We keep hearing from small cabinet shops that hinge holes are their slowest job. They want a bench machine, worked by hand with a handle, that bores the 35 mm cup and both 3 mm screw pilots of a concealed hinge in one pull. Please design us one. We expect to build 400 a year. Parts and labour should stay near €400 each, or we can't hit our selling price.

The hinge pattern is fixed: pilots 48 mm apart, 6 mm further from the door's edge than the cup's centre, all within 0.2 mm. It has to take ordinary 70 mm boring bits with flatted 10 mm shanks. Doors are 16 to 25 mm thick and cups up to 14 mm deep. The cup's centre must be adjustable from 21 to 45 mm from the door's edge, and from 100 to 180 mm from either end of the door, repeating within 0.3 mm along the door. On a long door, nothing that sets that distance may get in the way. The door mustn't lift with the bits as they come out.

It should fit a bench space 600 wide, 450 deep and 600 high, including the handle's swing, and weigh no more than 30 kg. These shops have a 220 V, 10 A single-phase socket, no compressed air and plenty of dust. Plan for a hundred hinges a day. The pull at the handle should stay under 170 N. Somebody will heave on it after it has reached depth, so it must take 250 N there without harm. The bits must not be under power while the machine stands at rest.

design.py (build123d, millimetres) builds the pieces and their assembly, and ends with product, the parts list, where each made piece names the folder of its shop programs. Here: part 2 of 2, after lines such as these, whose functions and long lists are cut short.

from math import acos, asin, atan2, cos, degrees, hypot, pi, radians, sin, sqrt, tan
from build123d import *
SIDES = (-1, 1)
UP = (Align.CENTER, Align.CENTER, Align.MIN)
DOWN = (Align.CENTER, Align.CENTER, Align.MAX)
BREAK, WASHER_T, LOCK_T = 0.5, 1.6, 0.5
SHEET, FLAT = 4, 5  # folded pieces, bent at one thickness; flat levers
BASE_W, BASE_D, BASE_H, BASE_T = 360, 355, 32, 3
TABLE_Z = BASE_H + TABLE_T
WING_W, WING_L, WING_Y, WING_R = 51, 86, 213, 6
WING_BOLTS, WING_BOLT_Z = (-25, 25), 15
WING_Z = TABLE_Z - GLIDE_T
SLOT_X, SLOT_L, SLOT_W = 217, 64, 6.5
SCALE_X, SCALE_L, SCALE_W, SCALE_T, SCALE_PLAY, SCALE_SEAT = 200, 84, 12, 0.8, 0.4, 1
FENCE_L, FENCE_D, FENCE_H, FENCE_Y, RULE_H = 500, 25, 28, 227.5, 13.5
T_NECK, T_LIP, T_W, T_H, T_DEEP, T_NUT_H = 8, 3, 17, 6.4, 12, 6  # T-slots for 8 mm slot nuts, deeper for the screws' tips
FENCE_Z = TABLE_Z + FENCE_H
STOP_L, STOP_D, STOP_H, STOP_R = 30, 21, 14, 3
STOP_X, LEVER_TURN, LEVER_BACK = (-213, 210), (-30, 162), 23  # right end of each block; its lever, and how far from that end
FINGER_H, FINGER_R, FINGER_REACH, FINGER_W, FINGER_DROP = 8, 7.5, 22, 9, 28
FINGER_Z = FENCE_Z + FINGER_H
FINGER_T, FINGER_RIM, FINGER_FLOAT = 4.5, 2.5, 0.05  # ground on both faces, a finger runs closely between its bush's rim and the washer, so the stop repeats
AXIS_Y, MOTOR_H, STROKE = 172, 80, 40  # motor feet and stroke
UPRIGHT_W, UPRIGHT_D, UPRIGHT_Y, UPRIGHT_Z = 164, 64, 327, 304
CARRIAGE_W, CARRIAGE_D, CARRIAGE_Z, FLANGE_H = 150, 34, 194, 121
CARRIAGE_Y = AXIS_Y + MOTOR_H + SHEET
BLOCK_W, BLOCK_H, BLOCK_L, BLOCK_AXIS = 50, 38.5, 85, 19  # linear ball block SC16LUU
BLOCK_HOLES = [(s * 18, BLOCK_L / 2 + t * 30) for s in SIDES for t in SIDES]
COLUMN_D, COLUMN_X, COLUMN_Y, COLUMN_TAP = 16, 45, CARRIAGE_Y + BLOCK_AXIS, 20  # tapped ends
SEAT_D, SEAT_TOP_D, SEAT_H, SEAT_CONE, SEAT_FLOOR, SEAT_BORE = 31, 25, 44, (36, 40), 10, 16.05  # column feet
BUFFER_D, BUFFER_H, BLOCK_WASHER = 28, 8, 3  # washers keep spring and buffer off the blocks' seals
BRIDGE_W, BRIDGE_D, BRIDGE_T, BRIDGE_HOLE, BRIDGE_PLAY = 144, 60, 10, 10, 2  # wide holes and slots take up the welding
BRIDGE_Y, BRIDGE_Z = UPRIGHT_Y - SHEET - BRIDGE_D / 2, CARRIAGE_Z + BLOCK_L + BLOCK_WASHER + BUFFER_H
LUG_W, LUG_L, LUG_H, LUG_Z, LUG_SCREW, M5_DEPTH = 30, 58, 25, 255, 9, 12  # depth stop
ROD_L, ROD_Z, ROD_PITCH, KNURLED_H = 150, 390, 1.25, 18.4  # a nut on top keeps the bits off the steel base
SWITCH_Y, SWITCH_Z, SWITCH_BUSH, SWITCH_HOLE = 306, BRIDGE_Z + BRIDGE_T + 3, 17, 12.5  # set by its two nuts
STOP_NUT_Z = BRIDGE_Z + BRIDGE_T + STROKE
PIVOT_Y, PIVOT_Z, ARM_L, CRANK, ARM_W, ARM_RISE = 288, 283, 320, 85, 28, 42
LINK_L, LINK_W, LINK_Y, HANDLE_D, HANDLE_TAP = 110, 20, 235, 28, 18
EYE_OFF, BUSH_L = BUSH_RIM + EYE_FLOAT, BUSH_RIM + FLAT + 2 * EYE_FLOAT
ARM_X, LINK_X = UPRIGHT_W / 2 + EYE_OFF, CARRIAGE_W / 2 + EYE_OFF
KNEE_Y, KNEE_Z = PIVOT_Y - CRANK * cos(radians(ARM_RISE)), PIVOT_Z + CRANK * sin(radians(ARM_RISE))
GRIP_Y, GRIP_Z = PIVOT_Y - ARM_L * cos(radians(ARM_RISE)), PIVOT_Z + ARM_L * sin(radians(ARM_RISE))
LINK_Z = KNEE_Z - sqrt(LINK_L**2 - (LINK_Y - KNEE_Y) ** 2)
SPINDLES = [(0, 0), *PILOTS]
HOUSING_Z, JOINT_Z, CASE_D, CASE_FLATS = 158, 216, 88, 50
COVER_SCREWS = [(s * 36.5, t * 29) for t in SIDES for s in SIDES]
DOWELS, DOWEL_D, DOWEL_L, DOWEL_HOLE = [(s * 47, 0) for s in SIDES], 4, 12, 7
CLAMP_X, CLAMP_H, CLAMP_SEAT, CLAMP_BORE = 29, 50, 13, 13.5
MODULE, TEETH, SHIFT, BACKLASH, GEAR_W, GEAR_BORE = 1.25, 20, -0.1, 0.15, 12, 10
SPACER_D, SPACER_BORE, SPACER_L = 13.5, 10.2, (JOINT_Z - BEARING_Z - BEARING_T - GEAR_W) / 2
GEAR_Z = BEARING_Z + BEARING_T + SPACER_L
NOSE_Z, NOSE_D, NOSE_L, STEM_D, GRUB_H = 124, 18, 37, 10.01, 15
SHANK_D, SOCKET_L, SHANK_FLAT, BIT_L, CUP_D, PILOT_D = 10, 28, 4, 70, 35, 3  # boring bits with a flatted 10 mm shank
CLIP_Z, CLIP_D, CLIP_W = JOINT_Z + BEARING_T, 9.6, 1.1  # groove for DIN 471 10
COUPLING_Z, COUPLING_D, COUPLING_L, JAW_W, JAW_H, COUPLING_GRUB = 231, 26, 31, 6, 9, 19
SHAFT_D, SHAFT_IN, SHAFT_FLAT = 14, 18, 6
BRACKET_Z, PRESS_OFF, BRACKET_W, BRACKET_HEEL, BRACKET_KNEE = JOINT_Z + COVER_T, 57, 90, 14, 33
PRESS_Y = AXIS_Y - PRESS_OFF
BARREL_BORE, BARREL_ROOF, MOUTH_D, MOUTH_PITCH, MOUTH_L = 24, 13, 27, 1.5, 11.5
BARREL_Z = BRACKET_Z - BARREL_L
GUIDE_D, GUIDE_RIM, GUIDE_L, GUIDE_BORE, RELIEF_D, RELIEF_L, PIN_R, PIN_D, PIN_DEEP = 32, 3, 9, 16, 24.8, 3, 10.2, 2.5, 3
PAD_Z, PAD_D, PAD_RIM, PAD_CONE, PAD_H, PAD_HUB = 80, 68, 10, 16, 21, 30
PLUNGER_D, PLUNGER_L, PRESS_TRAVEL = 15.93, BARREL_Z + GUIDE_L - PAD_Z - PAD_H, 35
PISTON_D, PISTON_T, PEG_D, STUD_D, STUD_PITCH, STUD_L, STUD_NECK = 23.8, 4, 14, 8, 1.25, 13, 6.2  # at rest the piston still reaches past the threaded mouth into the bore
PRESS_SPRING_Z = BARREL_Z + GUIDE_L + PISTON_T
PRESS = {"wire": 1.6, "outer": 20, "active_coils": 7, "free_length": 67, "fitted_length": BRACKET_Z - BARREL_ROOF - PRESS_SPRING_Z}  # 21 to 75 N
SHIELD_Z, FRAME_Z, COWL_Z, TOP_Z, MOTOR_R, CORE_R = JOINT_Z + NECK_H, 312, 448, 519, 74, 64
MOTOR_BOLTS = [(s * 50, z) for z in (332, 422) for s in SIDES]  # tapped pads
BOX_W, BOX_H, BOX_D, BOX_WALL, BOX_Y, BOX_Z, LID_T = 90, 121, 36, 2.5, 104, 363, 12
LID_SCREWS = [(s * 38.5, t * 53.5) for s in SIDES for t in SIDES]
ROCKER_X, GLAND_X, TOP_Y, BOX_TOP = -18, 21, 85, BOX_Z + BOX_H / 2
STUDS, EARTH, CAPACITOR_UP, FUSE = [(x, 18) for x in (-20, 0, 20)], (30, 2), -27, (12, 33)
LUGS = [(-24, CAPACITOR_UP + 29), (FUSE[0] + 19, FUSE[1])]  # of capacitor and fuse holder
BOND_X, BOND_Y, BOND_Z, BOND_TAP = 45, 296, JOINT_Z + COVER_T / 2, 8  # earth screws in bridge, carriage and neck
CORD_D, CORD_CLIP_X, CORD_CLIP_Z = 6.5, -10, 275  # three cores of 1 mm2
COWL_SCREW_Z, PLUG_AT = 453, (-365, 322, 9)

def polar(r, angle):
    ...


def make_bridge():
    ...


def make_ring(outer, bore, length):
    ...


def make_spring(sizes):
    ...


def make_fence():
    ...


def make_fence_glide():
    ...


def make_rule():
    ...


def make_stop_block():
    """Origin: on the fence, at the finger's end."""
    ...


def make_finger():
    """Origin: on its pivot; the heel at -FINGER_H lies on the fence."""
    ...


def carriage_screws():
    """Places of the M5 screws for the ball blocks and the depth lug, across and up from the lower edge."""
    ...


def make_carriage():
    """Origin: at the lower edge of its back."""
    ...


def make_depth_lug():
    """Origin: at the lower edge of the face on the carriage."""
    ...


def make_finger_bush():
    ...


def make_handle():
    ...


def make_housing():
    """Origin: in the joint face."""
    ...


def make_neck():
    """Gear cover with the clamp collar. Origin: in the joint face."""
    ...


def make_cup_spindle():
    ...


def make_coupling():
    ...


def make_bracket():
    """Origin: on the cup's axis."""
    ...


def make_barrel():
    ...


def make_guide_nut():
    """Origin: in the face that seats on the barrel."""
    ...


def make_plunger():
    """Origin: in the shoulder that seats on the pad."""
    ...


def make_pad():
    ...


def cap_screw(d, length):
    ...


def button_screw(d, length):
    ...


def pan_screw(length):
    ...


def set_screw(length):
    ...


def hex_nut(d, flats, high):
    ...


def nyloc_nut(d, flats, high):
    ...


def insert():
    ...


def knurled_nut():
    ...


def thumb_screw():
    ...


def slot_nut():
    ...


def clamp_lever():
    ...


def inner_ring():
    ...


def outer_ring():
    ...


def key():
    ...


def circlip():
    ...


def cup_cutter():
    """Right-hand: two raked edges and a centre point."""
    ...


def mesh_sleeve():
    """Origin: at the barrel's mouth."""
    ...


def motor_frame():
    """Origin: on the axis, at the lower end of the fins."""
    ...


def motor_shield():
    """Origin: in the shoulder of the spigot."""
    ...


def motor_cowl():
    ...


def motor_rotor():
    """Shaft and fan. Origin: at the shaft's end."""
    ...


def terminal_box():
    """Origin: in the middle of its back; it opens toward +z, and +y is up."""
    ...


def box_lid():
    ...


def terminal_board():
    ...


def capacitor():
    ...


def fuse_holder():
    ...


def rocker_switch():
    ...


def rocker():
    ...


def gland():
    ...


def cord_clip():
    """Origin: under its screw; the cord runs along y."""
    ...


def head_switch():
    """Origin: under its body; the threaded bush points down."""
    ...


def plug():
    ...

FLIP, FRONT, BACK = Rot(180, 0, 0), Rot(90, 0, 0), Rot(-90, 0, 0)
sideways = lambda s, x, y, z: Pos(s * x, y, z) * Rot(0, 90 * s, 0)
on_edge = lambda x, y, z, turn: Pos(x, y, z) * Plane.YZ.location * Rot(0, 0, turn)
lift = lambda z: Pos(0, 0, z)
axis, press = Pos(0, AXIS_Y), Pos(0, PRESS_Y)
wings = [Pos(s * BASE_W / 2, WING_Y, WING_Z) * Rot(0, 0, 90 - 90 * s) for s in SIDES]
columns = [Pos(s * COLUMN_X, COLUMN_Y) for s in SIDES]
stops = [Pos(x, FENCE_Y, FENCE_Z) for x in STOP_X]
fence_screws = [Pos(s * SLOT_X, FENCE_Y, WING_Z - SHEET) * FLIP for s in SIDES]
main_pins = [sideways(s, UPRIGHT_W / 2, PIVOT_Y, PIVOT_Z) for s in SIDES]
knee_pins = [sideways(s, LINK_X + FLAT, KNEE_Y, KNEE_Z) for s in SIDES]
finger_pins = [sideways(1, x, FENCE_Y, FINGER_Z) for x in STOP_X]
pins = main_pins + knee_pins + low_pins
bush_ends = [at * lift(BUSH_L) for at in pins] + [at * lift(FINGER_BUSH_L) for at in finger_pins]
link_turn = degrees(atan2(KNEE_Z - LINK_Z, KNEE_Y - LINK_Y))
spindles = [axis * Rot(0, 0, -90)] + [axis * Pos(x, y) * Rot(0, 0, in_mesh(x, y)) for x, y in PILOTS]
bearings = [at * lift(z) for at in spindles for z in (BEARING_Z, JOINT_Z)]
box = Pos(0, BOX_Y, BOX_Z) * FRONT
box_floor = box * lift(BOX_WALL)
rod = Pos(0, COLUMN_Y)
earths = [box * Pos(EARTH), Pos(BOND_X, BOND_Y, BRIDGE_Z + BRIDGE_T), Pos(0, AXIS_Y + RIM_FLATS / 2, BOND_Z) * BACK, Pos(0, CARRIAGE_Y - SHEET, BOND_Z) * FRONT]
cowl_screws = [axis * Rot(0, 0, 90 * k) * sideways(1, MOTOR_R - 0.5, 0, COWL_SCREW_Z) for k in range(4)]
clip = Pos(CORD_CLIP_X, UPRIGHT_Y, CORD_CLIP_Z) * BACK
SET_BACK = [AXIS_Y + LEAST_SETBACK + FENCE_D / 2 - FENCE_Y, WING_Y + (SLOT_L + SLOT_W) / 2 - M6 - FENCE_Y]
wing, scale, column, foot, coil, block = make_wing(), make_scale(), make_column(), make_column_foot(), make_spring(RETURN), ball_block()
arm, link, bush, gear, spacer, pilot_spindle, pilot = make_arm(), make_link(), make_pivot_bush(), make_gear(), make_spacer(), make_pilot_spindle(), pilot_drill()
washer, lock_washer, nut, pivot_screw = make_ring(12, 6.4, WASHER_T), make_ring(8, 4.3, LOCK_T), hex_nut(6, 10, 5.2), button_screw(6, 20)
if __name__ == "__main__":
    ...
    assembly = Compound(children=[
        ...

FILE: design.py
        *[sideways(s, BASE_W / 2 + SHEET, WING_Y + y, WING_BOLT_Z) * cap_screw(6, 16) for s in SIDES for y in WING_BOLTS],  # Wing screw
        *[sideways(s, BASE_W / 2 - BASE_T, WING_Y + y, WING_BOLT_Z) * FLIP * nyloc_nut(6, 10, 5.2) for s in SIDES for y in WING_BOLTS],  # Wing nut
        *[at * Pos(SCALE_X - BASE_W / 2, 0, -SCALE_SEAT) * Rot(0, 0, 90) * scale for at in wings],  # Scale
        Pos(24, CARRIAGE_Y, STOP_NUT_Z) * BACK * Rot(0, 0, 90) * scale,  # Scale-3
        Pos(0, FENCE_Y, TABLE_Z + FENCE_H / 2) * make_fence(),  # Fence-1
        Pos(0, FENCE_Y - FENCE_D / 2 + SCALE_SEAT, TABLE_Z + RULE_H) * FRONT * make_rule(),  # Rule-1
        *[Pos(s * SLOT_X, FENCE_Y, WING_Z) * make_fence_glide() for s in SIDES],  # Fence glide
        *[at * washer for at in fence_screws],  # Fence washer
        *[at * lift(WASHER_T) * thumb_screw() for at in fence_screws],  # Fence screw
        *[Pos(s * SLOT_X, FENCE_Y, TABLE_Z + T_LIP) * slot_nut() for s in SIDES],  # Slot nut
        *[at * Pos(-LEVER_BACK, 0, -T_LIP) * FLIP * slot_nut() for at in stops],  # Slot nut
        *[at * make_stop_block() for at in stops],  # Stop block
        *[at * Pos(-LEVER_BACK, 0, STOP_H) * Rot(0, 0, turn) * clamp_lever() for at, turn in zip(stops, LEVER_TURN)],  # Clamp lever
        *[at * make_finger_bush() for at in finger_pins],  # Finger bush
        *[on_edge(x + FINGER_RIM + FINGER_FLOAT / 2, FENCE_Y, FINGER_Z, 0) * make_finger() for x in STOP_X],  # Finger
        *[at * lift(BASE_H) * foot for at in columns],  # Column foot
        *[at * lift(BASE_H + SEAT_FLOOR) * column for at in columns],  # Column
        *[at * lift(BASE_H - BASE_T) * FLIP * cap_screw(8, 25) for at in columns],  # Column screw
        *[at * lift(BRIDGE_Z + BRIDGE_T) * cap_screw(8, 25) for at in columns],  # Column screw
        *[at * lift(BASE_H + SEAT_H) * coil for at in columns],  # Return spring
        *[at * lift(CARRIAGE_Z) * block for at in columns],  # Ball block
        *[at * lift(CARRIAGE_Z + z) * make_ring(30, 17, BLOCK_WASHER) for z in (-BLOCK_WASHER, BLOCK_L) for at in columns],  # Block washer
        *[at * lift(BRIDGE_Z - BUFFER_H) * make_ring(BUFFER_D, COLUMN_D + 1, BUFFER_H) for at in columns],  # Buffer
        Pos(0, BRIDGE_Y, BRIDGE_Z) * make_bridge(),  # Bridge-1
        *[Pos(s * COLUMN_X, UPRIGHT_Y, BRIDGE_Z + BRIDGE_T / 2) * BACK * cap_screw(5, 12) for s in SIDES],  # Bridge screw
        Pos(0, SWITCH_Y, SWITCH_Z) * head_switch(),  # Head switch-1
        Pos(0, SWITCH_Y, LUG_Z + LUG_H) * Cylinder(3.5, 16, align=UP),  # Switch plunger-1
        *[Pos(0, SWITCH_Y, z) * hex_nut(12, 17, 2) for z in (BRIDGE_Z + BRIDGE_T, BRIDGE_Z - 2)],  # Switch nut
        Pos(0, CARRIAGE_Y, CARRIAGE_Z) * make_carriage(),  # Carriage-1
        *[Pos(x, CARRIAGE_Y - SHEET, CARRIAGE_Z + z) * FRONT * cap_screw(5, 12) for x, z in carriage_screws()],  # Carriage screw
        Pos(0, CARRIAGE_Y, LUG_Z) * make_depth_lug(),  # Depth lug-1
        rod * lift(ROD_Z) * Cylinder(4, ROD_L, align=DOWN),  # Depth rod-1
        rod * lift(LUG_Z) * FLIP * hex_nut(8, 13, 6.8),  # Rod nut-1
        rod * lift(STOP_NUT_Z) * knurled_nut(),  # Stop nut-1
        rod * lift(STOP_NUT_Z + KNURLED_H) * knurled_nut(),  # Lock nut-1
        rod * lift(STOP_NUT_Z + 2 * KNURLED_H + ROD_PITCH) * nyloc_nut(8, 13, 6.8),  # End nut-1
        *[on_edge(x, PIVOT_Y, PIVOT_Z, 180 - ARM_RISE) * arm for x in (-ARM_X - FLAT, ARM_X)],  # Arm
        *[on_edge(x, LINK_Y, LINK_Z, link_turn) * link for x in (-LINK_X - FLAT, LINK_X)],  # Link
        sideways(1, -ARM_X, GRIP_Y, GRIP_Z) * make_handle(),  # Handle-1
        *[sideways(s, ARM_X + FLAT, GRIP_Y, GRIP_Z) * pivot_screw for s in SIDES],  # Handle screw
        *[at * bush for at in pins],  # Pivot bush
        *[at * washer for at in bush_ends],  # Pivot washer
        *[at * lift(BUSH_L + WASHER_T) * cap_screw(6, 18) for at in main_pins],  # Arm screw
        *[at * lift(-SHEET) * FLIP * hex_nut(6, 10, 3) for at in main_pins],  # Arm nut
        *[at * lift(WASHER_T) * pivot_screw for at in bush_ends[2:]],  # Pivot screw
        *[at * lift(-FLAT) * FLIP * nut for at in knee_pins],  # Link nut
        axis * lift(FRAME_Z) * motor_frame(),  # Motor-1
        axis * lift(SHIELD_Z) * motor_shield(),  # Motor shield-1
        axis * lift(COWL_Z) * motor_cowl(),  # Motor cowl-1
        spindles[0] * lift(COUPLING_Z + COUPLING_L - SHAFT_IN) * motor_rotor(),  # Motor shaft-1
        *[at * lock_washer for at in cowl_screws],  # Cowl lock washer
        *[at * lift(LOCK_T) * pan_screw(8) for at in cowl_screws],  # Cowl screw
        *[Pos(x, CARRIAGE_Y, z) * BACK * button_screw(8, 20) for x, z in MOTOR_BOLTS],  # Motor screw
        box * terminal_box(),  # Terminal box-1
        box_floor * terminal_board(),  # Terminal board-1
        box_floor * capacitor(),  # Capacitor-1
        box_floor * fuse_holder(),  # Fuse-1
        *[box_floor * Pos(*at, 2) * pan_screw(12) for at in LUGS],  # Box screw
        *[at * lock_washer for at in earths],  # Earth lock washer
        *[at * lift(LOCK_T) * make_ring(8, 4.3, 0.8) for at in earths],  # Earth lug
        *[at * lift(1.3) * pan_screw(8) for at in earths[:3]],  # Earth screw
        earths[3] * lift(1.3) * pan_screw(6),  # Short earth screw-1
        clip * cord_clip(),  # Cord clip-1
        clip * lift(1.5) * pan_screw(6),  # Clip screw-1
        box * lift(BOX_D) * box_lid(),  # Box lid-1
        box * lift(BOX_D + LID_T - 0.5) * Box(40, 53, 0.5, align=UP),  # Rating plate-1
        *[box * Pos(x, y, BOX_D + LID_T - 7) * pan_screw(16) for x, y in LID_SCREWS],  # Lid screw
        Pos(ROCKER_X, TOP_Y, BOX_TOP) * rocker_switch(),  # Rocker switch-1
        Pos(ROCKER_X, TOP_Y, BOX_TOP) * rocker(),  # Rocker-1
        Pos(GLAND_X, TOP_Y, BOX_TOP) * gland(),  # Cable gland-1
        Pos(PLUG_AT) * plug(),  # Mains plug-1
        spindles[0] * lift(COUPLING_Z) * make_coupling(),  # Coupling-1
        spindles[0] * sideways(1, SHAFT_FLAT + 6, 0, COUPLING_Z + COUPLING_GRUB) * set_screw(6),  # Coupling screw-1
        axis * sideways(1, SHAFT_D / 2 - 0.01 + 6, 0, COUPLING_Z + COUPLING_GRUB) * set_screw(6),  # Coupling screw-2
        axis * lift(JOINT_Z) * make_housing(),  # Housing-1

        axis * lift(JOINT_Z) * make_neck(),  # Neck-1
        axis * Pos(CLAMP_X, -CLAMP_SEAT, JOINT_Z + CLAMP_H) * FRONT * cap_screw(8, 30),  # Collar screw-1
        *[axis * Pos(x, y, JOINT_Z - DOWEL_L / 2) * Cylinder(DOWEL_D / 2, DOWEL_L, align=UP) for x, y in DOWELS],  # Dowel
        *[axis * Pos(x, y, BRACKET_Z + SHEET * (y < 0)) * cap_screw(6, 25) for x, y in COVER_SCREWS],  # Cover screw
        spindles[0] * lift(NOSE_Z) * make_cup_spindle(),  # Cup spindle-1
        *[at * lift(NOSE_Z) * pilot_spindle for at in spindles[1:]],  # Pilot spindle
        *[at * inner_ring() for at in bearings],  # Bearing inner ring
        *[at * outer_ring() for at in bearings],  # Bearing outer ring
        *[at * lift(z) * spacer for at in spindles for z in (GEAR_Z - SPACER_L, GEAR_Z + GEAR_W)],  # Spacer
        *[at * lift(GEAR_Z) * gear for at in spindles],  # Gear
        *[at * lift(GEAR_Z + GEAR_W / 2) * key() for at in spindles],  # Key
        *[at * lift(CLIP_Z) * circlip() for at in spindles],  # Circlip

        *[at * sideways(1, SHANK_FLAT + 5, 0, NOSE_Z + GRUB_H) * set_screw(5) for at in spindles],  # Bit screw
        spindles[0] * lift(NOSE_Z) * cup_cutter(),  # Cup cutter-1
        *[at * lift(NOSE_Z) * pilot for at in spindles[1:]],  # Pilot drill
        axis * lift(BRACKET_Z) * make_bracket(),  # Bracket-1
        press * lift(BARREL_Z) * make_barrel(),  # Barrel-1
        press * lift(BRACKET_Z + SHEET) * button_screw(8, 16),  # Barrel screw-1
        press * lift(BARREL_Z) * make_guide_nut(),  # Guide nut-1
        press * lift(PAD_Z + PAD_H) * make_plunger(),  # Plunger-1
        press * lift(PRESS_SPRING_Z) * make_spring(PRESS),  # Pad spring-1
        press * lift(PAD_Z) * make_pad(),  # Pad-1
        press * lift(PAD_Z + PAD_H) * insert(),  # Pad insert-1
        press * lift(BARREL_Z) * mesh_sleeve(),  # Mesh sleeve-1
    ])

    def copies(name, *numbers):
        return [f"{name}-{n}" for n in numbers]

    def one(*names):
        return [f"{name}-1" for name in names]

    def made(name, material, finish, **more):
        return {name: {"folder": name.lower().replace(" ", "_"), "material": material, "finish": finish, **more}}

    def put(names, way=(0, 0, 1), travel=60):
        return {"put": [names] if isinstance(names, str) else names, "from": way, "travel": travel}

    def thread(d, pitch, start, end, male=False):
        return {"male": male, "d": d, "pitch": pitch, "from": start, "to": end}

    def joint(name, kind, on, moves, at, along, limits=None, **more):
        return {"name": name, "type": kind, "on": on, "moves": moves, "at": at, "axis": along, **({"range": limits} if limits else {}), **more}

    def wire(colour, *points, on="head"):
        return {"d": 2, "finish": f"{colour} plastic", "through": [[on, *point] for point in points]}

    X, Y, Z, NX, NY, NZ = (1, 0, 0), (0, 1, 0), (0, 0, 1), (-1, 0, 0), (0, -1, 0), (0, 0, -1)
    HANDS = [(1, "left", NX), (2, "right", X)]
    STEEL, ALU, BLACK, ZINC = "mild steel S235", "aluminium 6061-T6", "#1c1c1c paint", "zinc steel"
    MOTOR = "single-phase induction motor 220 V 1100 W 2880 rpm, with 43 mm neck, tapped pads, terminal box and thermal cut-out"
    ROCKER, LIMIT = "rocker switch 250 V 16 A", "enclosed plunger limit switch 250 V 20 A 2 hp, normally closed, M12x1 bush, cord grip"
    SHAFTS = list(zip(("Cup spindle-1", "Pilot spindle-1", "Pilot spindle-2"), ("Cup cutter-1", "Pilot drill-1", "Pilot drill-2"), ("spindle", "left pilot", "right pilot")))
    # The arms' swing at full stroke, and a finger's until it lies on the back of the fence
    reach = hypot(PIVOT_Y - LINK_Y, PIVOT_Z - LINK_Z + STROKE)
    SWING = ARM_RISE - degrees(acos((CRANK**2 + reach**2 - LINK_L**2) / (2 * CRANK * reach)) - atan2(PIVOT_Z - LINK_Z + STROKE, PIVOT_Y - LINK_Y))
    FLIPPED = 180 + degrees(atan2(FINGER_H, FENCE_D / 2 - BREAK) - asin(FINGER_R / hypot(FINGER_H, FENCE_D / 2 - BREAK)))
    TURNS = 360 * STROKE / ROD_PITCH  # of the depth nuts, from the full stroke down to none
    MEET = STOP_X[1] - STOP_X[0] - 91  # until the two clamp levers touch
    LOCKED = [("Plunger-1", "Pad insert-1"), ("Guide nut-1", "Barrel-1"), ("Barrel screw-1", "Barrel-1"), *[(screw, "Motor-1") for screw in copies("Motor screw", 1, 2, 3, 4)],
              *[pair for n in (1, 2) for pair in ((f"Coupling screw-{n}", "Coupling-1"), (f"Handle screw-{n}", "Handle-1"), (f"Pivot screw-{n + 2}", "Carriage-1"), (f"Pivot screw-{n + 4}", f"Stop block-{n}"))]]
    # Wiring: the two cords in the gland, the rocker's tabs, the motor's studs U1, Z2 and U2, the ends of capacitor and fuse, the earth lugs
    MAINS, GREY = [(GLAND_X + s * (CORD_D + 1) / 2, TOP_Y, BOX_TOP - 8) for s in SIDES]
    TABS = [(ROCKER_X + s * 6, TOP_Y, BOX_TOP - 28) for s in SIDES]
    U1, Z2, U2 = [(x, BOX_Y - BOX_WALL - 16, BOX_Z + y) for x, y in STUDS]
    CAPS = [(s * 10, BOX_Y - BOX_WALL - 24, BOX_Z + CAPACITOR_UP + 29) for s in SIDES]
    FUSED = [(FUSE[0] + s * 9, BOX_Y - BOX_WALL - 14, BOX_Z + FUSE[1]) for s in SIDES]
    PE = [tuple((at * Pos(3.5, 0, 1)).position) for at in earths]
    AT_SWITCH, IN_CLIP = (25, SWITCH_Y, SWITCH_Z + 12), UPRIGHT_Y + CORD_D / 2 + 1.5

    def keyed_side(n):
        return tuple((spindles[n - 1] * Pos(X)).position - spindles[n - 1].position)

    def pivot(n, way, held, screw, own_bush=None):
        return [put(own_bush or f"Pivot bush-{n}", way, 30), *held, put(f"Pivot washer-{n}", way, 30), put(screw, way, 30)]

    def earthing(n, way, screw=None):
        return [put(name, way, 20) for name in (f"Earth lock washer-{n}", f"Earth lug-{n}", screw or f"Earth screw-{n}")]

    def spindle_steps(n):
        bearing = lambda k: put([f"Bearing inner ring-{k}", f"Bearing outer ring-{k}"], Z, 90)
        return [put(SHAFTS[n - 1][0]), bearing(2 * n - 1), put(f"Spacer-{2 * n - 1}", Z, 90), put(f"Key-{n}", keyed_side(n), 10),
                put(f"Gear-{n}"), put(f"Spacer-{2 * n}"), bearing(2 * n), put(f"Circlip-{n}", Z, 25)]

    product = {
        "name": "Hinge boring machine",
        "yearly": 400,
        "pieces": {
            **made("Base", STEEL, BLACK), **made("Upright", STEEL, BLACK), **made("Wing", STEEL, BLACK), **made("Carriage", STEEL, BLACK),
            **made("Rib", STEEL, BLACK), **made("Bench lug", STEEL, BLACK), **made("Fence butt", STEEL, BLACK), **made("Fence glide", "acetal (POM)", "black plastic"),
            **made("Bridge", STEEL, "blackened steel"), **made("Arm", STEEL, "#303032 paint"), **made("Link", STEEL, "#303032 paint"),
            **made("Edge band", "ABS", "#e8e4d8 plastic"), **made("Table", "MDF", "maple"),  # the board is sold faced with maple-coloured melamine
            **made("Fence", "aluminium 6063-T6", "aluminium"), **made("Rule", "aluminium 5052-H32", "aluminium"), **made("Scale", "aluminium 5052-H32", "#4a9cc4 anodised aluminium"),
            **made("Stop block", ALU, "aluminium"), **made("Finger", STEEL, ZINC), **made("Finger bush", "brass C360", "nickel"), **made("Pivot bush", "brass C360", "nickel"),
            **made("Column", "bearing steel 100Cr6", "steel"), **made("Column foot", ALU, "aluminium"), **made("Return spring", "spring steel", ZINC),
            **made("Depth lug", ALU, "aluminium", threads=[thread(8, 1.25, (0, BLOCK_AXIS, 0), (0, BLOCK_AXIS, LUG_H))]), **made("Handle", ALU, "#242422 paint"),
            **made("Housing", ALU, "#181818 anodised aluminium"), **made("Neck", ALU, "aluminium"),
            **made("Cup spindle", "alloy steel 42CrMo4", "steel"), **made("Pilot spindle", "alloy steel 42CrMo4", "steel"),
            **made("Gear", "case-hardening steel 16MnCr5", "steel"), **made("Spacer", "free-cutting steel 11SMnPb30", "steel"), **made("Coupling", "steel C45", "blackened steel"),
            **made("Bracket", STEEL, ZINC), **made("Pad spring", "spring steel", ZINC),
            **made("Barrel", ALU, "aluminium", threads=[thread(MOUTH_D, MOUTH_PITCH, (0, 0, 0), (0, 0, MOUTH_L))]),
            **made("Guide nut", "brass C360", "brass", threads=[thread(MOUTH_D, MOUTH_PITCH, (0, 0, RELIEF_L), (0, 0, GUIDE_L), True)]),
            **made("Plunger", "stainless steel 303", "stainless steel", threads=[thread(STUD_D, STUD_PITCH, (0, 0, -RELIEF_L), (0, 0, -STUD_L), True)]),
            **made("Pad", "PA6", "#c8201a plastic"),
            **{name: {"bought": size, "finish": ZINC} for name, size in {
                "Table screw": "WOOD 4x16", "Wing screw": "ISO4762 M6x16", "Wing nut": "ISO7040 M6", "Fence washer": "ISO7089 M6", "Column screw": "ISO4762 M8x25",
                "Bridge screw": "ISO4762 M5x12", "Block washer": "ISO7089 M16", "Carriage screw": "ISO4762 M5x12", "Depth rod": f"ROD M8x{ROD_L}", "Rod nut": "ISO4032 M8", "End nut": "ISO7040 M8",
                "Stop nut": "DIN466 M8", "Lock nut": "DIN466 M8", "Handle screw": "ISO7380 M6x20", "Pivot washer": "ISO7089 M6", "Arm screw": "ISO4762 M6x18", "Arm nut": "ISO4035 M6",
                "Pivot screw": "ISO7380 M6x20", "Link nut": "ISO4032 M6", "Cowl screw": "ISO7045 M4x8", "Motor screw": "ISO7380 M8x20", "Earth screw": "ISO7045 M4x8", "Short earth screw": "ISO7045 M4x6",
                "Box screw": "ISO7045 M4x12", "Clip screw": "ISO7045 M4x6", "Lid screw": "ISO7045 M4x16", "Coupling screw": "ISO4026 M5x6", "Cover screw": "ISO4762 M6x25", "Barrel screw": "ISO7380 M8x16"}.items()},
            "Bearing inner ring": {"bought": "BEARING 6900"}, "Bearing outer ring": {"bought": "BEARING 6900"}, "Dowel": {"bought": "ISO2338 4x12"}, "Pad insert": {"bought": "INSERT M8x12"},
            "Collar screw": {"bought": "ISO4762 M8x30", "finish": "blackened steel"},
            "Bit screw": {"bought": "ISO4026 M5x5", "finish": "blackened steel"},
            "Key": {"bought": "parallel key DIN 6885 A 3x3x10", "material": "steel C45", "finish": "steel"},
            "Circlip": {"bought": "circlip DIN 471 10x1", "material": "spring steel", "finish": "blackened steel", "flexible": True},
            "Fence screw": {"bought": "knurled thumb screw DIN 464 M6x16", "material": "steel", "finish": "blackened steel", "threads": [thread(6, 1, (0, 0, 0), (0, 0, -16), True)]},
            "Slot nut": {"bought": "sliding nut M6 16x16x6 for 8 mm slots", "material": "steel", "finish": ZINC, "threads": [thread(6, 1, (0, 0, 0), (0, 0, T_NUT_H))]},
            "Clamp lever": {"bought": "adjustable clamp lever M6x25", "material": "zinc", "finish": BLACK, "threads": [thread(6, 1, (0, 0, 0), (0, 0, -25), True)]},
            "Ball block": {"bought": "linear ball bearing block SC16LUU", "material": "aluminium", "finish": "aluminium", "grams": 380,
                           "threads": [thread(5, 0.8, (x, -BLOCK_AXIS, z), (x, M5_DEPTH - BLOCK_AXIS, z)) for x, z in BLOCK_HOLES]},
            "Buffer": {"bought": "rubber buffer ring 17x28x8, 90 Shore A", "material": "rubber NBR", "finish": "black rubber"},
            "Cup cutter": {"bought": "carbide hinge boring bit 35x70, right-hand, shank 10", "material": "steel", "finish": "#151515 paint"},
            "Pilot drill": {"bought": "carbide dowel drill 3x70, left-hand, shank 10", "material": "steel", "finish": "#d8401c paint"},
            "Mesh sleeve": {"bought": "protective mesh sleeve 15 to 40 mm", "material": "LDPE", "finish": "#1590c8 plastic", "flexible": True},
            "Motor": {"bought": MOTOR, "material": "aluminium 6063-T6", "finish": "aluminium", "grams": 8200,
                      "threads": [thread(8, 1.25, (x, MOTOR_H, z - FRAME_Z), (x, MOTOR_H - 20, z - FRAME_Z)) for x, z in MOTOR_BOLTS]
                      + [thread(4, 0.7, *[(*polar(r, 90 * k), COWL_SCREW_Z - FRAME_Z) for r in (MOTOR_R - 1.5, MOTOR_R - 12)]) for k in range(4)]
                      + [thread(4, 0.7, *[(x, BOX_Y - AXIS_Y + deep, BOX_Z + y - FRAME_Z) for deep in (0, 10)]) for x, y in (EARTH, *LUGS)]},
            "Motor shield": {"bought": MOTOR, "material": "aluminium A380", "finish": BLACK, "grams": 600},
            "Motor cowl": {"bought": MOTOR, "material": "steel", "finish": "#0c0c0c paint", "grams": 300},
            "Motor shaft": {"bought": MOTOR, "material": "steel", "finish": "steel"},
            "Terminal box": {"bought": MOTOR, "material": "ABS V0", "finish": "#242424 plastic", "threads": [thread(4, 0.7, (x, y, BOX_D), (x, y, BOX_D - 12)) for x, y in LID_SCREWS]
                             + [thread(20, 1.5, *[(GLAND_X, BOX_H / 2 - deep, BOX_Y - TOP_Y) for deep in (0, 7)])]},
            "Terminal board": {"bought": MOTOR, "material": "bakelite", "finish": "brown plastic"},
            "Box lid": {"bought": "terminal box lid 90x121", "material": "ABS V0", "finish": "#2a2a2a plastic"},  # comes with the motor, as do its screws and the cowl's
            "Rating plate": {"bought": "self-adhesive rating plate 40x53", "material": "aluminium", "finish": "#d4d4d4 paint"},
            **{name: {"bought": "toothed lock washer DIN 6798 M4", "material": "steel", "finish": ZINC} for name in ("Earth lock washer", "Cowl lock washer")},
            "Earth lug": {"bought": "ring terminal M4, 1.5 mm2", "material": "copper", "finish": "copper"},
            "Capacitor": {"bought": "motor run capacitor CBB61 25 uF 450 V, 68x45x32", "material": "PP", "finish": "black plastic", "grams": 120},
            "Fuse": {"bought": "fuse 5x20 T 10 A 250 V in a covered holder", "material": "PA6 V0", "finish": "black plastic"},
            "Cord clip": {"bought": "nylon P-clip for 6.5 mm cable", "material": "PA6", "finish": "black plastic"},
            "Rocker switch": {"bought": ROCKER, "material": "PA6", "finish": "black plastic"},
            "Rocker": {"bought": ROCKER, "material": "PC", "finish": "#d01818 plastic"},
            "Head switch": {"bought": LIMIT, "material": "PBT-GF30", "finish": "black plastic", "threads": [thread(12, 1, (0, 0, 0), (0, 0, -SWITCH_BUSH), True)]},
            "Switch nut": {"bought": "panel nut M12x1, 17 across flats, 2 thick", "material": "steel", "finish": ZINC, "threads": [thread(12, 1, (0, 0, 0), (0, 0, 2))]},
            "Switch plunger": {"bought": LIMIT, "material": "steel", "finish": "steel"},
            "Cable gland": {"bought": "cable gland M20x1.5 with seal for two 6.5 mm cords", "material": "PA6", "finish": "black plastic", "threads": [thread(20, 1.5, (0, 0, 0), (0, 0, -8), True)]},
            "Mains plug": {"bought": "earthed mains plug 250 V 10 A", "material": "PVC", "finish": "black plastic"},
        },
        "bodies": {
            "frame": ["Base-1"],
            "head": one("Carriage", "Depth lug", "Depth rod", "Rod nut", "End nut", "Motor", "Motor shield", "Motor cowl", "Terminal box", "Terminal board", "Capacitor", "Fuse", "Short earth screw", "Box lid",
                        "Rating plate", "Rocker switch", "Cable gland", "Housing", "Neck", "Collar screw", "Bracket", "Barrel", "Barrel screw", "Guide nut", "Pad spring", "Mesh sleeve")
            + copies("Box screw", 1, 2) + copies("Earth screw", 1, 3) + copies("Earth lock washer", 1, 3, 4) + copies("Earth lug", 1, 3, 4)
            + ["Scale-3"] + copies("Ball block", 1, 2) + copies("Dowel", 1, 2) + copies("Carriage screw", *range(1, 11)) + copies("Bearing outer ring", *range(1, 7))
            + [c for name in ("Cowl lock washer", "Cowl screw", "Motor screw", "Lid screw", "Cover screw", "Block washer") for c in copies(name, 1, 2, 3, 4)]
            + copies("Pivot bush", 5, 6) + copies("Pivot washer", 5, 6) + copies("Pivot screw", 3, 4),
            "lever": ["Handle-1"] + copies("Arm", 1, 2) + copies("Handle screw", 1, 2),
            **{f"{hand} link": [f"Link-{n}", f"Pivot bush-{n + 2}", f"Pivot washer-{n + 2}", f"Pivot screw-{n}", f"Link nut-{n}"] for n, hand, _ in HANDS},
            **{body: [shaft, bit, f"Gear-{n}", f"Key-{n}", f"Circlip-{n}", f"Bit screw-{n}", *copies("Spacer", 2 * n - 1, 2 * n), *copies("Bearing inner ring", 2 * n - 1, 2 * n)]
               for n, (shaft, bit, body) in enumerate(SHAFTS, 1)},
            "rotor": one("Motor shaft", "Coupling") + copies("Coupling screw", 1, 2),
            "pad": one("Plunger", "Pad", "Pad insert"),
            "stop nut": ["Stop nut-1"], "lock nut": ["Lock nut-1"], "rocker": ["Rocker-1"], "switch plunger": ["Switch plunger-1"],
            "fence": one("Fence", "Rule") + copies("Slot nut", 1, 2) + copies("Fence glide", 1, 2) + copies("Fence washer", 1, 2),
            **{f"{hand} fence screw": [f"Fence screw-{n}"] for n, hand, _ in HANDS},
            **{f"{hand} stop": [f"Stop block-{n}", f"Slot nut-{n + 2}", f"Finger bush-{n}", f"Pivot washer-{n + 6}", f"Pivot screw-{n + 4}"] for n, hand, _ in HANDS},
            **{f"{hand} clamp": [f"Clamp lever-{n}"] for n, hand, _ in HANDS},
            **{f"{hand} finger": [f"Finger-{n}"] for n, hand, _ in HANDS},
        },
        "joins": [
            ["Upright-1", "Base-1", "weld"],  # MIG fillet round the outside
            *[[f"Rib-{n}", "Base-1", "weld"] for n in (1, 2)], *[[f"Bench lug-{n}", "Base-1", "weld"] for n in (1, 2)], *[[f"Fence butt-{n}", f"Wing-{n}", "weld"] for n in (1, 2)],
            ["Edge band-1", "Table-1", "glue"], ["Rule-1", "Fence-1", "glue"], ["Scale-1", "Wing-1", "glue"], ["Scale-2", "Wing-2", "glue"], ["Scale-3", "Carriage-1", "glue"],
            *[[f"Buffer-{n}", "Bridge-1", "glue"] for n in (1, 2)], *[[f"Dowel-{n}", "Housing-1", "press"] for n in (1, 2)],
            *[[part, shaft, "press"] for n, (shaft, _, _) in enumerate(SHAFTS, 1) for part in (f"Gear-{n}", *copies("Bearing inner ring", 2 * n - 1, 2 * n))],
            *[[f"Circlip-{n}", shaft, "snap"] for n, (shaft, _, _) in enumerate(SHAFTS, 1)],
            ["Neck-1", "Motor shield-1", "clamp"],
            ["Mesh sleeve-1", "Barrel-1", "press"],  # an elastic net, stretched over it
            ["Pad insert-1", "Pad-1", "press"],  # knurled, and melted in
            *[[*pair, "glue"] for pair in LOCKED],  # medium threadlocker, which a key still undoes
            ["Rocker switch-1", "Terminal box-1", "snap"], ["Rating plate-1", "Box lid-1", "glue"],
        ],

        "joints": [
            joint("lever", "hinge", "frame", "lever", (0, PIVOT_Y, PIVOT_Z), X, [0, SWING]),
            joint("feed", "slide", "frame", "head", (COLUMN_X, COLUMN_Y, CARRIAGE_Z), NZ, [0, STROKE]),
            *[joint(f"{hand} link", "hinge", "lever", f"{hand} link", (way[0] * ARM_X, KNEE_Y, KNEE_Z), X) for _, hand, way in HANDS],
            joint("motor", "hinge", "head", "rotor", (0, AXIS_Y, FRAME_Z), NZ),
            *[joint(body, "hinge", "head", body, (x, AXIS_Y + y, GEAR_Z), NZ) for (x, y), (_, _, body) in zip(SPINDLES, SHAFTS)],
            joint("pad", "slide", "head", "pad", (0, PRESS_Y, BARREL_Z), Z, [0, PRESS_TRAVEL]),
            joint("depth", "screw", "head", "stop nut", (0, COLUMN_Y, STOP_NUT_Z), NZ, [-360, TURNS], pitch=ROD_PITCH, after={"depth lock": 360}, holds_by=["Lock nut-1", "Stop nut-1"]),
            joint("depth lock", "screw", "head", "lock nut", (0, COLUMN_Y, STOP_NUT_Z), Z, [-TURNS, 360], pitch=ROD_PITCH, after={"depth": TURNS}),
            joint("rocker", "hinge", "head", "rocker", (ROCKER_X, TOP_Y, BOX_TOP), NY, [0, 24], holds_by=["Rocker-1", "Rocker switch-1"]),
            joint("head switch", "slide", "frame", "switch plunger", (0, SWITCH_Y, BRIDGE_Z), NZ, [-3.5, 3]),  # closed at 3, open from 1.7 down
            joint("fence", "slide", "frame", "fence", (0, FENCE_Y, TABLE_Z), Y, SET_BACK, after={"left fence screw": 180, "right fence screw": 180}, holds_by=["Fence glide-1", "Wing-1"]),
            *[joint(f"{hand} fence screw", "screw", "fence", f"{hand} fence screw", (way[0] * SLOT_X, FENCE_Y, TABLE_Z), NZ, [0, 8 * 360], pitch=1, comes_out=True) for _, hand, way in HANDS],
            *[joint(f"{hand} stop", "slide", "fence", f"{hand} stop", (STOP_X[n - 1], FENCE_Y, FENCE_Z), way, [-MEET, 75], after={f"{hand} clamp": 60}, comes_out=True,
                    holds_by=[f"Stop block-{n}", "Fence-1"]) for n, hand, way in HANDS],
            *[joint(f"{hand} clamp", "screw", f"{hand} stop", f"{hand} clamp", (STOP_X[n - 1] - LEVER_BACK, FENCE_Y, FENCE_Z), Z, [0, 9 * 360], pitch=1, comes_out=True) for n, hand, _ in HANDS],
            *[joint(f"{hand} finger", "hinge", f"{hand} stop", f"{hand} finger", (STOP_X[n - 1], FENCE_Y, FINGER_Z), NX, [0, FLIPPED], holds_by="hand") for n, hand, _ in HANDS],
        ],
        "stops": [
            {"joint": "lever", "at": 0, "between": ["Block washer-3", "Buffer-1"]}, {"joint": "lever", "at": SWING, "between": ["Stop nut-1", "Bridge-1"]},
            {"joint": "feed", "at": 0, "between": ["Block washer-3", "Buffer-1"]}, {"joint": "feed", "at": STROKE, "between": ["Stop nut-1", "Bridge-1"]},
            {"joint": "depth lock", "at": 360, "between": ["Lock nut-1", "End nut-1"]},
            {"joint": "pad", "at": 0, "between": ["Plunger-1", "Guide nut-1"]}, {"joint": "pad", "at": PRESS_TRAVEL, "between": ["Plunger-1", "Barrel-1"]},
            *[{"joint": "fence", "at": end, "between": ["Fence screw-1", met]} for end, met in zip(SET_BACK, ("Fence butt-1", "Wing-1"))],
            *[{"joint": f"{hand} finger", "at": end, "between": [f"Finger-{n}", "Fence-1"]} for n, hand, _ in HANDS for end in (0, FLIPPED)],
        ],
        "loops": [{"between": [f"{hand} link", "head"], "at": (way[0] * LINK_X, LINK_Y, LINK_Z), "axis": X} for _, hand, way in HANDS],
        "couples": [{"follows": "spindle", "drive": "motor", "ratio": 1, "between": ["Cup spindle-1", "Coupling-1"]},
                    *[{"follows": body, "drive": "spindle", "ratio": -1, "between": [f"Gear-{n}", "Gear-1"]} for n, (_, _, body) in enumerate(SHAFTS[1:], 2)]],
        "followers": [{"joint": "pad", "between": ["Pad-1", "Table-1"], "toward": -1}, {"joint": "head switch", "between": ["Switch plunger-1", "Depth lug-1"], "toward": 1}],
        "bends": [["Mesh sleeve-1", "Pad-1"]],
        "springs": [
            *[{"copy": f"Return spring-{n}", "from": ["frame", (way[0] * COLUMN_X, COLUMN_Y, BASE_H + SEAT_H)], "to": ["head", (way[0] * COLUMN_X, COLUMN_Y, CARRIAGE_Z - BLOCK_WASHER)]} for n, _, way in HANDS],
            {"copy": "Pad spring-1", "from": ["pad", (0, PRESS_Y, PRESS_SPRING_Z)], "to": ["head", (0, PRESS_Y, BRACKET_Z - BARREL_ROOF)]},
        ],

        "cables": [
            {"d": CORD_D, "finish": "black rubber", "through": [  # mains cord
                ["head", MAINS, Z], ["head", (MAINS[0], TOP_Y, 445), Z], ["head", (50, 104, 470), (3, 3, 1)], ["head", (79, AXIS_Y, 481), Y], ["head", (35, 270, 475), (-1, 2, -1)],
                *[["frame", (0, IN_CLIP, CORD_CLIP_Z + z), NZ] for z in (30, -10)], ["frame", (-83, 335, 122), (-2, 0, -1)], ["frame", (-220, 330, 42), (-5, 0, -3)], ["frame", (-320, 324, 5), NX], ["frame", PLUG_AT, NX]]},
            {"d": CORD_D, "finish": "grey plastic", "through": [  # two cores and earth to the head switch
                ["head", GREY, Z], ["head", (GREY[0], TOP_Y, 444), Z], ["head", (55, 108, 463), (3, 3, 1)], ["head", (79, AXIS_Y, 473), Y], ["head", (55, 270, 455), (0, 1, -1)],
                ["frame", (50, SWITCH_Y, 340), NZ], ["frame", AT_SWITCH, NX]]},
            wire("brown", (MAINS, NZ), ((19, 80, 403), NZ), (FUSED[1], Y)),  # live to the fuse
            wire("brown", (FUSED[0], NY), ((-6, 81, 389), NX), (TABS[1], Z)),  # fuse to the rocker
            wire("brown", (TABS[0], NZ), ((0, 74, 392), X), (GREY, Z)),  # rocker to the head switch
            wire("black", (GREY, NZ), ((0, 71, 386), NX), (U1, Y)),  # head switch to the main winding
            wire("blue", (MAINS, NZ), ((16, 75, 392), NZ), (U2, Y)),  # neutral
            *[wire("green", (cord, NZ), ((x, 79, 385), NZ), (PE[0], Y)) for cord, x in ((MAINS, 33), (GREY, 37))],  # earth to the motor, whose pads lie on bare patches of the carriage
            wire("green", (AT_SWITCH, X), ((55, 301, 310), NZ), (PE[1], NX), on="frame"),  # on to the bridge, which lies on a bare patch of the upright
            wire("green", (PE[3], X), ((18, 231, BOND_Z - 15), NY), (PE[2], NX)),  # carriage to gear head
            wire("red", (CAPS[0], Z), ((-16, 77, 374), Z), (U1, Y)), wire("red", (CAPS[1], Z), ((5, 77, 374), Z), (Z2, Y)),  # capacitor to the auxiliary winding
        ],
        "order": [
            put("Base-1"), put(copies("Rib", 1, 2), NZ), put("Upright-1"), put(copies("Bench lug", 1, 2), Y),
            *[{"group": f"{hand} wing", "steps": [put(f"Wing-{n}"), put(f"Fence butt-{n}", NZ)]} for n, hand, _ in HANDS],
            *[step for n, hand, way in HANDS for step in (put(f"@{hand} wing", way), put(copies("Wing screw", 2 * n - 1, 2 * n), way, 30), put(copies("Wing nut", 2 * n - 1, 2 * n), (-way[0], 0, 0), 20))],
            put(copies("Scale", 1, 2)), put("Table-1"), put("Edge band-1", NY), put(copies("Table screw", 1, 2, 3, 4), NZ),
            put(copies("Column foot", 1, 2), Z, 280), put(copies("Column", 1, 2), Z, 280), put(copies("Column screw", 1, 2), NZ), put(copies("Return spring", 1, 2), Z, 240), put(copies("Block washer", 1, 2), Z, 130),
            {"group": "motor", "steps": [
                put(one("Motor", "Motor shield", "Motor cowl", "Motor shaft", "Terminal box", "Terminal board")),
                *[put(f"{name}-{k + 1}", (*polar(1, 90 * k), 0), 20) for k in range(4) for name in ("Cowl lock washer", "Cowl screw")],
                put(one("Capacitor", "Fuse"), NY), put(copies("Box screw", 1, 2), NY), *earthing(1, NY), put(one("Rocker switch", "Rocker"), Z, 40), put("Cable gland-1", Z, 30),
                put("Box lid-1", NY), put("Rating plate-1", NY), put(copies("Lid screw", 1, 2, 3, 4), NY),
                put("Coupling-1", NZ), put("Coupling screw-1", NY, 20), put("Coupling screw-2", X, 20)]},
            {"group": "slide", "steps": [
                put("Carriage-1"), put(copies("Ball block", 1, 2) + ["Depth lug-1"], Y), put(copies("Carriage screw", *range(1, 11)), NY), put("Scale-3", Y), *earthing(4, NY, "Short earth screw-1"),
                put("Depth rod-1", Z, 60), put("Rod nut-1", NZ), put("@motor", NY, 100), put(copies("Motor screw", 1, 2, 3, 4), Y)]},
            put("@slide", Z, 130), put(copies("Block washer", 3, 4), Z, 30),
            {"group": "bridge", "steps": [put("Bridge-1"), put(copies("Buffer", 1, 2), NZ), put("Switch nut-1"), put(one("Head switch", "Switch plunger")), put("Switch nut-2", NZ), *earthing(2, Z)]},
            put("@bridge", Z, 260), put(copies("Column screw", 3, 4), Z, 40), put(copies("Bridge screw", 1, 2), Y), put("Stop nut-1"), put("Lock nut-1"), put("End nut-1"),
            *[{"group": f"spindle {n}", "steps": spindle_steps(n)} for n in (1, 2, 3)],
            {"group": "gear head", "steps": [
                put("Housing-1"), put(copies("Dowel", 1, 2)), *[put(f"@spindle {n}", Z, 130) for n in (1, 2, 3)], put("Neck-1"), put(copies("Cover screw", 3, 4)),
                put("Bracket-1", NY), put(copies("Cover screw", 1, 2)), *earthing(3, Y)]},
            {"put": ["@gear head"], "path": [(0, 0, -52), (0, -300, 0)]}, put("Collar screw-1", NY, 50),
            *[step for n, (_, bit, _) in enumerate(SHAFTS, 1) for step in ({"put": [bit], "path": [(0, 0, -30), (0, -200, 0)]}, put(f"Bit screw-{n}", keyed_side(n), 8))],
            {"group": "pad", "steps": [put("Pad-1"), put("Pad insert-1")]},
            {"group": "hold-down", "steps": [put("Barrel-1"), put("Pad spring-1", NZ, 80), put("Plunger-1", NZ, 80), put("Guide nut-1", NZ, 90),
                                             put("Mesh sleeve-1", NZ, 150), put("@pad", NZ)]},
            put("@hold-down", NY, 130), put("Barrel screw-1", Z, 25),
            *[step for n, _, way in HANDS for step in (
                *pivot(n + 4, way, [put(f"Link-{n}", way, 30)], f"Pivot screw-{n + 2}"), put(f"Pivot bush-{n + 2}", way, 30),
                put(f"Arm nut-{n}", Z, 30), *pivot(n, way, [put(f"Arm-{n}", way, 30)], f"Arm screw-{n}"),
                put(f"Pivot washer-{n + 2}", way, 30), put(f"Pivot screw-{n}", way, 30), put(f"Link nut-{n}", (-way[0], 0, 0), 8))],
            put("Handle-1", NY), *[put(f"Handle screw-{n}", way) for n, _, way in HANDS],
            {"group": "fence", "steps": [put("Fence-1"), put("Rule-1", NY), *[put([f"Slot nut-{n}", f"Slot nut-{n + 2}"], way, 90) for n, _, way in HANDS]]},
            put(copies("Fence glide", 1, 2)), put("@fence", X, 520), put(copies("Fence washer", 1, 2), NZ, 20), put(copies("Fence screw", 1, 2), NZ, 20),
            put(copies("Stop block", 1, 2)), put(copies("Clamp lever", 1, 2)),
            *[step for n in (1, 2) for step in pivot(n + 6, X, [put(f"Finger-{n}", X, 30)], f"Pivot screw-{n + 4}", f"Finger bush-{n}")],
            put("Mains plug-1"), put("Cord clip-1", Y), put("Clip screw-1", Y),
        ],
        "show": [
            {"move": {"rocker": 24}, "seconds": 0.4},
            {"move": {"lever": SWING, "motor": 1800}, "seconds": 2.2, "steady": True},
            {"move": {"lever": 0, "motor": 3240}, "seconds": 1.6, "steady": True},
            {"move": {"rocker": 0, "left finger": 150, "right finger": 150}, "seconds": 1},
            {"move": {"left finger": 0, "right finger": 0}, "seconds": 0.8},
        ],
        "carries": [{"on": ["Table-1"], "newtons": 300}],
        "spec": {"volts": 220, "watts": 1100, "grams": 27300, "size": [None, None, 520],
                 "work": [{"drive": "lever", "by": "arm", "out": "feed", "travel": STROKE, "newtons": 250}],
                 "loads": [{"joint": "lever", "newtons": 250}, {"joint": "spindle", "newton_metres": 3.6}]},
    }
